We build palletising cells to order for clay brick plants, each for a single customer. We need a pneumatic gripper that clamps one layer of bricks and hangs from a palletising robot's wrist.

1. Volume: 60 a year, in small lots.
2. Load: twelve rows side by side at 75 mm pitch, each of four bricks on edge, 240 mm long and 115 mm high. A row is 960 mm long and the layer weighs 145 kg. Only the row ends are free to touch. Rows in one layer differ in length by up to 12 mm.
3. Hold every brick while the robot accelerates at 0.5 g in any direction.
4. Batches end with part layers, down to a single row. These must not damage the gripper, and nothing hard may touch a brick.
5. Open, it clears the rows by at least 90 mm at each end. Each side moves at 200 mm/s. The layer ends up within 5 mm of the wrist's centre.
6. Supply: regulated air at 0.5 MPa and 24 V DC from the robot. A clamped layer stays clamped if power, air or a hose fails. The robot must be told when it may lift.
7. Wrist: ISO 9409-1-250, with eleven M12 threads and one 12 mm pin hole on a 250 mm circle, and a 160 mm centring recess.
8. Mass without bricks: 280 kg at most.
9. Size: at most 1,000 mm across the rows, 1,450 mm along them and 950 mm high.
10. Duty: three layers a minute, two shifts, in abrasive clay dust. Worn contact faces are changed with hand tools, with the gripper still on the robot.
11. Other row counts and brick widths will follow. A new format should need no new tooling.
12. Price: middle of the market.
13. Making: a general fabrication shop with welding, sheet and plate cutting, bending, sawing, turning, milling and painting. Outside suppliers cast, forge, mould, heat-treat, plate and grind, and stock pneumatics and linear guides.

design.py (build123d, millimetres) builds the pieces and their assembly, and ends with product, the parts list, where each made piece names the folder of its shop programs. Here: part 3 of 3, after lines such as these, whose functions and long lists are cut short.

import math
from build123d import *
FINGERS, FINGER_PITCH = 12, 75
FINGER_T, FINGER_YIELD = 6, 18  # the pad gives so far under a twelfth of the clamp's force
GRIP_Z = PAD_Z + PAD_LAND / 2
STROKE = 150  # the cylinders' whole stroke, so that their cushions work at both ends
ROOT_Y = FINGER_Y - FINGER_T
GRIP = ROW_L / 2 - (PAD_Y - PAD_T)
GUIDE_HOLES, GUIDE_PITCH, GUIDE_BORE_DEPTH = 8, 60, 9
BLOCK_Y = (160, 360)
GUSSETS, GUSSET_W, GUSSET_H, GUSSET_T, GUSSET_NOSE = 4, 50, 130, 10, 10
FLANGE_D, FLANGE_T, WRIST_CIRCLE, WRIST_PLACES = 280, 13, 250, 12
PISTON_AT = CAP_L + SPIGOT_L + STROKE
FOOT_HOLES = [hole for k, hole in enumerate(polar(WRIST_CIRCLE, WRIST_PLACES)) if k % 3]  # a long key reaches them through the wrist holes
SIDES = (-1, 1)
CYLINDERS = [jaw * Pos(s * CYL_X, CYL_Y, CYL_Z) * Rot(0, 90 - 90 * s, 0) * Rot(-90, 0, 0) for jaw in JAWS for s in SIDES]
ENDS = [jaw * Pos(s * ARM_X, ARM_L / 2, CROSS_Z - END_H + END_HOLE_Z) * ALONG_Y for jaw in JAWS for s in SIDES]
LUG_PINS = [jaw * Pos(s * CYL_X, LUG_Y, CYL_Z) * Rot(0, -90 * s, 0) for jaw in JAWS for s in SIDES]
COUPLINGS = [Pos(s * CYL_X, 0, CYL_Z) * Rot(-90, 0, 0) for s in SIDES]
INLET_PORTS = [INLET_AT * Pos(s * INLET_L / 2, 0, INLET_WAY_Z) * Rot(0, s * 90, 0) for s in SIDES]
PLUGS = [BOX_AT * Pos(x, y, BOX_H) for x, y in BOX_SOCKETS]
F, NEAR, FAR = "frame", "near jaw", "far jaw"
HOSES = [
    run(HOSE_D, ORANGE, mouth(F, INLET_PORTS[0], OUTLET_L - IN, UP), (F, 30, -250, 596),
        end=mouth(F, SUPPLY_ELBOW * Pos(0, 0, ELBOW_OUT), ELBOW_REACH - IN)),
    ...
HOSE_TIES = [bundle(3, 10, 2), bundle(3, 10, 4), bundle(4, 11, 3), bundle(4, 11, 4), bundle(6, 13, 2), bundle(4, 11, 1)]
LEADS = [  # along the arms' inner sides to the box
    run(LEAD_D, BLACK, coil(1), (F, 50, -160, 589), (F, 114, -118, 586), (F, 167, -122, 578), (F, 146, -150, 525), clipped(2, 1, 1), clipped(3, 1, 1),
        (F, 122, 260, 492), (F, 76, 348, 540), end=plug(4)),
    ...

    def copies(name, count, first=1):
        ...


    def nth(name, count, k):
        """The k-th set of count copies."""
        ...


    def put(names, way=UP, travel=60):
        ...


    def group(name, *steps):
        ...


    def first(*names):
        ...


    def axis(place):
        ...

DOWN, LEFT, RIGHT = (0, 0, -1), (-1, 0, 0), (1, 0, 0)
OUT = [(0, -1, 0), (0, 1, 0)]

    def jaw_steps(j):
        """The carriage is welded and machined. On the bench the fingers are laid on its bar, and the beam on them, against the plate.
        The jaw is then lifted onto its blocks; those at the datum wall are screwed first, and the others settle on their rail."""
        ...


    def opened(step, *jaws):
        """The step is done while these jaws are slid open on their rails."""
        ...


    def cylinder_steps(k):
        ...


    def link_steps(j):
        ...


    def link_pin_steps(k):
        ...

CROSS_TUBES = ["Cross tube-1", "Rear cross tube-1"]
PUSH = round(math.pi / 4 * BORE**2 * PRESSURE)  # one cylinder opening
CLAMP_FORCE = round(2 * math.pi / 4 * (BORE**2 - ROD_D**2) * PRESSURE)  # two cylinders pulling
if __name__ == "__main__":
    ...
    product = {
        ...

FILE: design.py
        # Air: 0.5 MPa from the robot's regulator > Inlet valve (non-return) > Inlet block with Pressure switch-1 > valve port 1.
        #   Port 4, blue, opens: Bleed valve, tees > rear throttles, and from each a pilot tube to its cylinder's check throttle.
        #   Port 2, orange, closes: Pressure switch-2, tees > check throttles, which hold the load if a hose fails. Ports 3 and 5: silencers.
        #   Each cap's relief valve, set to 0.8 MPa, lies between piston and throttle.
        # 24 V DC, 0.5 A from the robot's cabinet, fused there at 2 A, at the box's M23 connector (4 A); each lead has both cores, 0.34 mm2.
        #   Outputs, held on by the cabinet's relays: Solenoid-1 (open, 0.2 A) on Lead plug-8, Solenoid-2 (close, 0.2 A) on Lead plug-5.
        #   Inputs: Pressure switch-1 (supply) on Lead plug-6, -2 (closing line, set to 0.45 MPa) on -7; Reed switch-1 and -3 (open) on -4 and -1,
        #   Reed switch-2 (gripped: the jaws stand where the fingers are fully bent) on -3, Reed switch-4 (closed empty) on -2.
        #   The robot lifts a full layer only while Reed switch-2 and Pressure switch-2 are both on. Part layers close past Reed switch-2:
        #   the cell's program releases them by its count of rows, once that switch has been reached and while Pressure switch-2 is on.
        #   Its stop circuit cuts both coils: the spool centres and shuts off supply and both lines, so the jaws stop and a load stays clamped.
        "cables": HOSES + LEADS,
        # The frame is built upside down. The hangers are reamed on the bare deck, and both guide seats are milled before the end plates
        # go on. Each rail is pressed against its shoulder while it is screwed. Each weldment is painted before a bought part goes on
        "order": [
            group("deck", first("Deck-1"), put(copies("Hanger", 2), DOWN)), first("@deck"), put(CROSS_TUBES, DOWN),
            put(["Tube cap-1", "Tube cap-3"], LEFT), put(["Tube cap-2", "Tube cap-4"], RIGHT), put(copies("Arm", 2), DOWN),
            put(copies("Guide seat", 2), DOWN), put("Lug foot-5", LEFT), put("Lug foot-6", RIGHT), put("Rod anchor-1", LEFT), put("Rod anchor-2", RIGHT),
            *[put(nth("End plate", 2, j), OUT[j]) for j in (0, 1)],
            put(copies("Dowel", 2)),
            put(copies("Guide rail", 4), DOWN, 100), put(copies("Rail screw", 4 * GUIDE_HOLES), DOWN),
            *[put(nth("Buffer", 2, j), OUT[1 - j]) for j in (0, 1)],
            *[{"put": [f"Guide block-{4 * j + k}", f"Guide block-{4 * j + k + 2}"], "path": [[0, -SIDES[j] * BLOCK_Y[k - 1], 0], [0, 0, -60]]} for j in (0, 1) for k in (2, 1)],
            *jaw_steps(0), *jaw_steps(1),
            put(copies("Rod coupling", 2), OUT[1]), put(copies("Support ring", 2), OUT[0]), put(copies("Coupling clip", 2), OUT[0]),
            *[step for k in range(4) for step in cylinder_steps(k)],
            put(["Clevis pin-2", "Clevis pin-3"], LEFT, 80), put(["Clevis pin-1", "Clevis pin-4"], RIGHT, 80),
            put(["Clevis clip-2", "Clevis clip-3"], RIGHT, 10), put(["Clevis clip-1", "Clevis clip-4"], LEFT, 10),
            link_steps(0), link_steps(1),
            group("rocker", first("Rocker hub-1"), put("Rocker cheek-1", LEFT), put("Rocker cheek-2", RIGHT), put("Hub bush-1", LEFT), put("Hub bush-2", RIGHT),
                  put("@link 1", OUT[0]), *link_pin_steps(3), put("@link 2", OUT[1]), *link_pin_steps(4)),
            opened(put("@rocker", DOWN, 200), 0, 1), put("Pivot pin-1", LEFT, 90), put("Pivot clip-1", OUT[0], 30), *link_pin_steps(1), *link_pin_steps(2),
            *[step for j in (0, 1) for step in (put(nth("Pad plate", FINGERS, j), OUT[1 - j]), put(nth("Pad screw", 2 * FINGERS, j), OUT[j]), put(nth("Pad", FINGERS, j), OUT[1 - j]))],
            group("pedestal", first("Foot-1"), put("Column-1"), put(copies("Gusset", GUSSETS)), put("Top flange-1"), put(["Centring ring-1", "Wrist pin-1"])),
            put("@pedestal"),
            *[{"put": [f"Foot screw-{k + 1}" for k, (x, y) in enumerate(FOOT_HOLES) if s * x > 0], "path": [[0, 0, 60], [s * 200, 0, 0]]} for s in SIDES],
            put(copies("Foot nut", len(FOOT_HOLES)), DOWN, 30),
            group("valve", first("Valve body-1", "Valve spool-1", *copies("Solenoid", 2), *copies("Coil plug", 2)), put(copies("Silencer", 2), OUT[0]), put("Valve elbow-1", OUT[0]),
                  put(["Bleed elbow-1", "Long elbow-1"], OUT[1]), put(["Bleed valve-1", "Pressure switch-2"], OUT[1])),
            put("@valve"), put(copies("Valve screw", 2)),
            group("inlet", first("Inlet block-1"), put("Outlet fitting-1", axis(INLET_PORTS[0])), put("Inlet valve-1", axis(INLET_PORTS[1])), put("Pressure switch-1")),
            put("@inlet"), put(copies("Inlet screw", 2)),
            put("Distribution box-1", OUT[1]), put(copies("Box screw", 2), OUT[1]), put(copies("Lead plug", len(PLUGS)), OUT[1]),
            *[put([f"{name}-{k}" for name in ("Throttle", "Check throttle") for k in pair], way) for pair, way in (((2, 3), LEFT), ((1, 4), RIGHT))],
            *[put(nth(name, 2, j), way, 20) for j, way in enumerate((RIGHT, LEFT)) for name in ("Lead clip", "Clip screw")],
            {"put": copies("Lead tie", 2), "in_place": "tied"}, put(copies("Tee", 6)), {"put": copies("Hose tie", len(HOSE_TIES)), "in_place": "tied"},
        ],
        "show": [{"move": {NEAR: travel}, "seconds": seconds} for travel, seconds in ((STROKE, 1.3), (GRIP, 1), (GRIP - FINGER_YIELD, 1.2), (STROKE, 1.1), (0, 1.4))],
        "stands": False,
        "mounted": ["Top flange-1"],
        "part_of": "palletising robot",
        "spec": {
            "grams": 245000,
            "volts": 24,
            "flows": [{"of": "air", "bar": 5, "in": list((INLET_PORTS[1] * Pos(0, 0, 40)).position), "out": list((CYLINDERS[0] * Pos(0, 30, PISTON_AT / 2)).position), "bore": 7}],
            "mates": [["Top flange-1", f"PCD {WRIST_CIRCLE}"]],
            "loads": [{"on": "Pad-6", "newtons": round(CLAMP_FORCE / FINGERS), "way": [0, -1, 0]}, {"in": "Inlet block-1", "bar": 10},
                      {"on": "Finger bar-1", "newtons": CLAMP_FORCE, "way": [0, -1, 0], "at": [0, -ROOT_Y, GRIP_Z]},
                      {"on": "Lug-1", "newtons": PUSH, "way": [0, -1, 0], "at": list(LUG_PINS[0].position)},
                      {"on": "End plate-1", "newtons": PUSH, "way": [0, -1, 0], "at": list(ENDS[0].position)},
                      {"on": "Rod anchor-1", "newtons": len(CYLINDERS) * PUSH, "way": [0, -1, 0], "at": list(COUPLINGS[0].position)}],
        },
    }
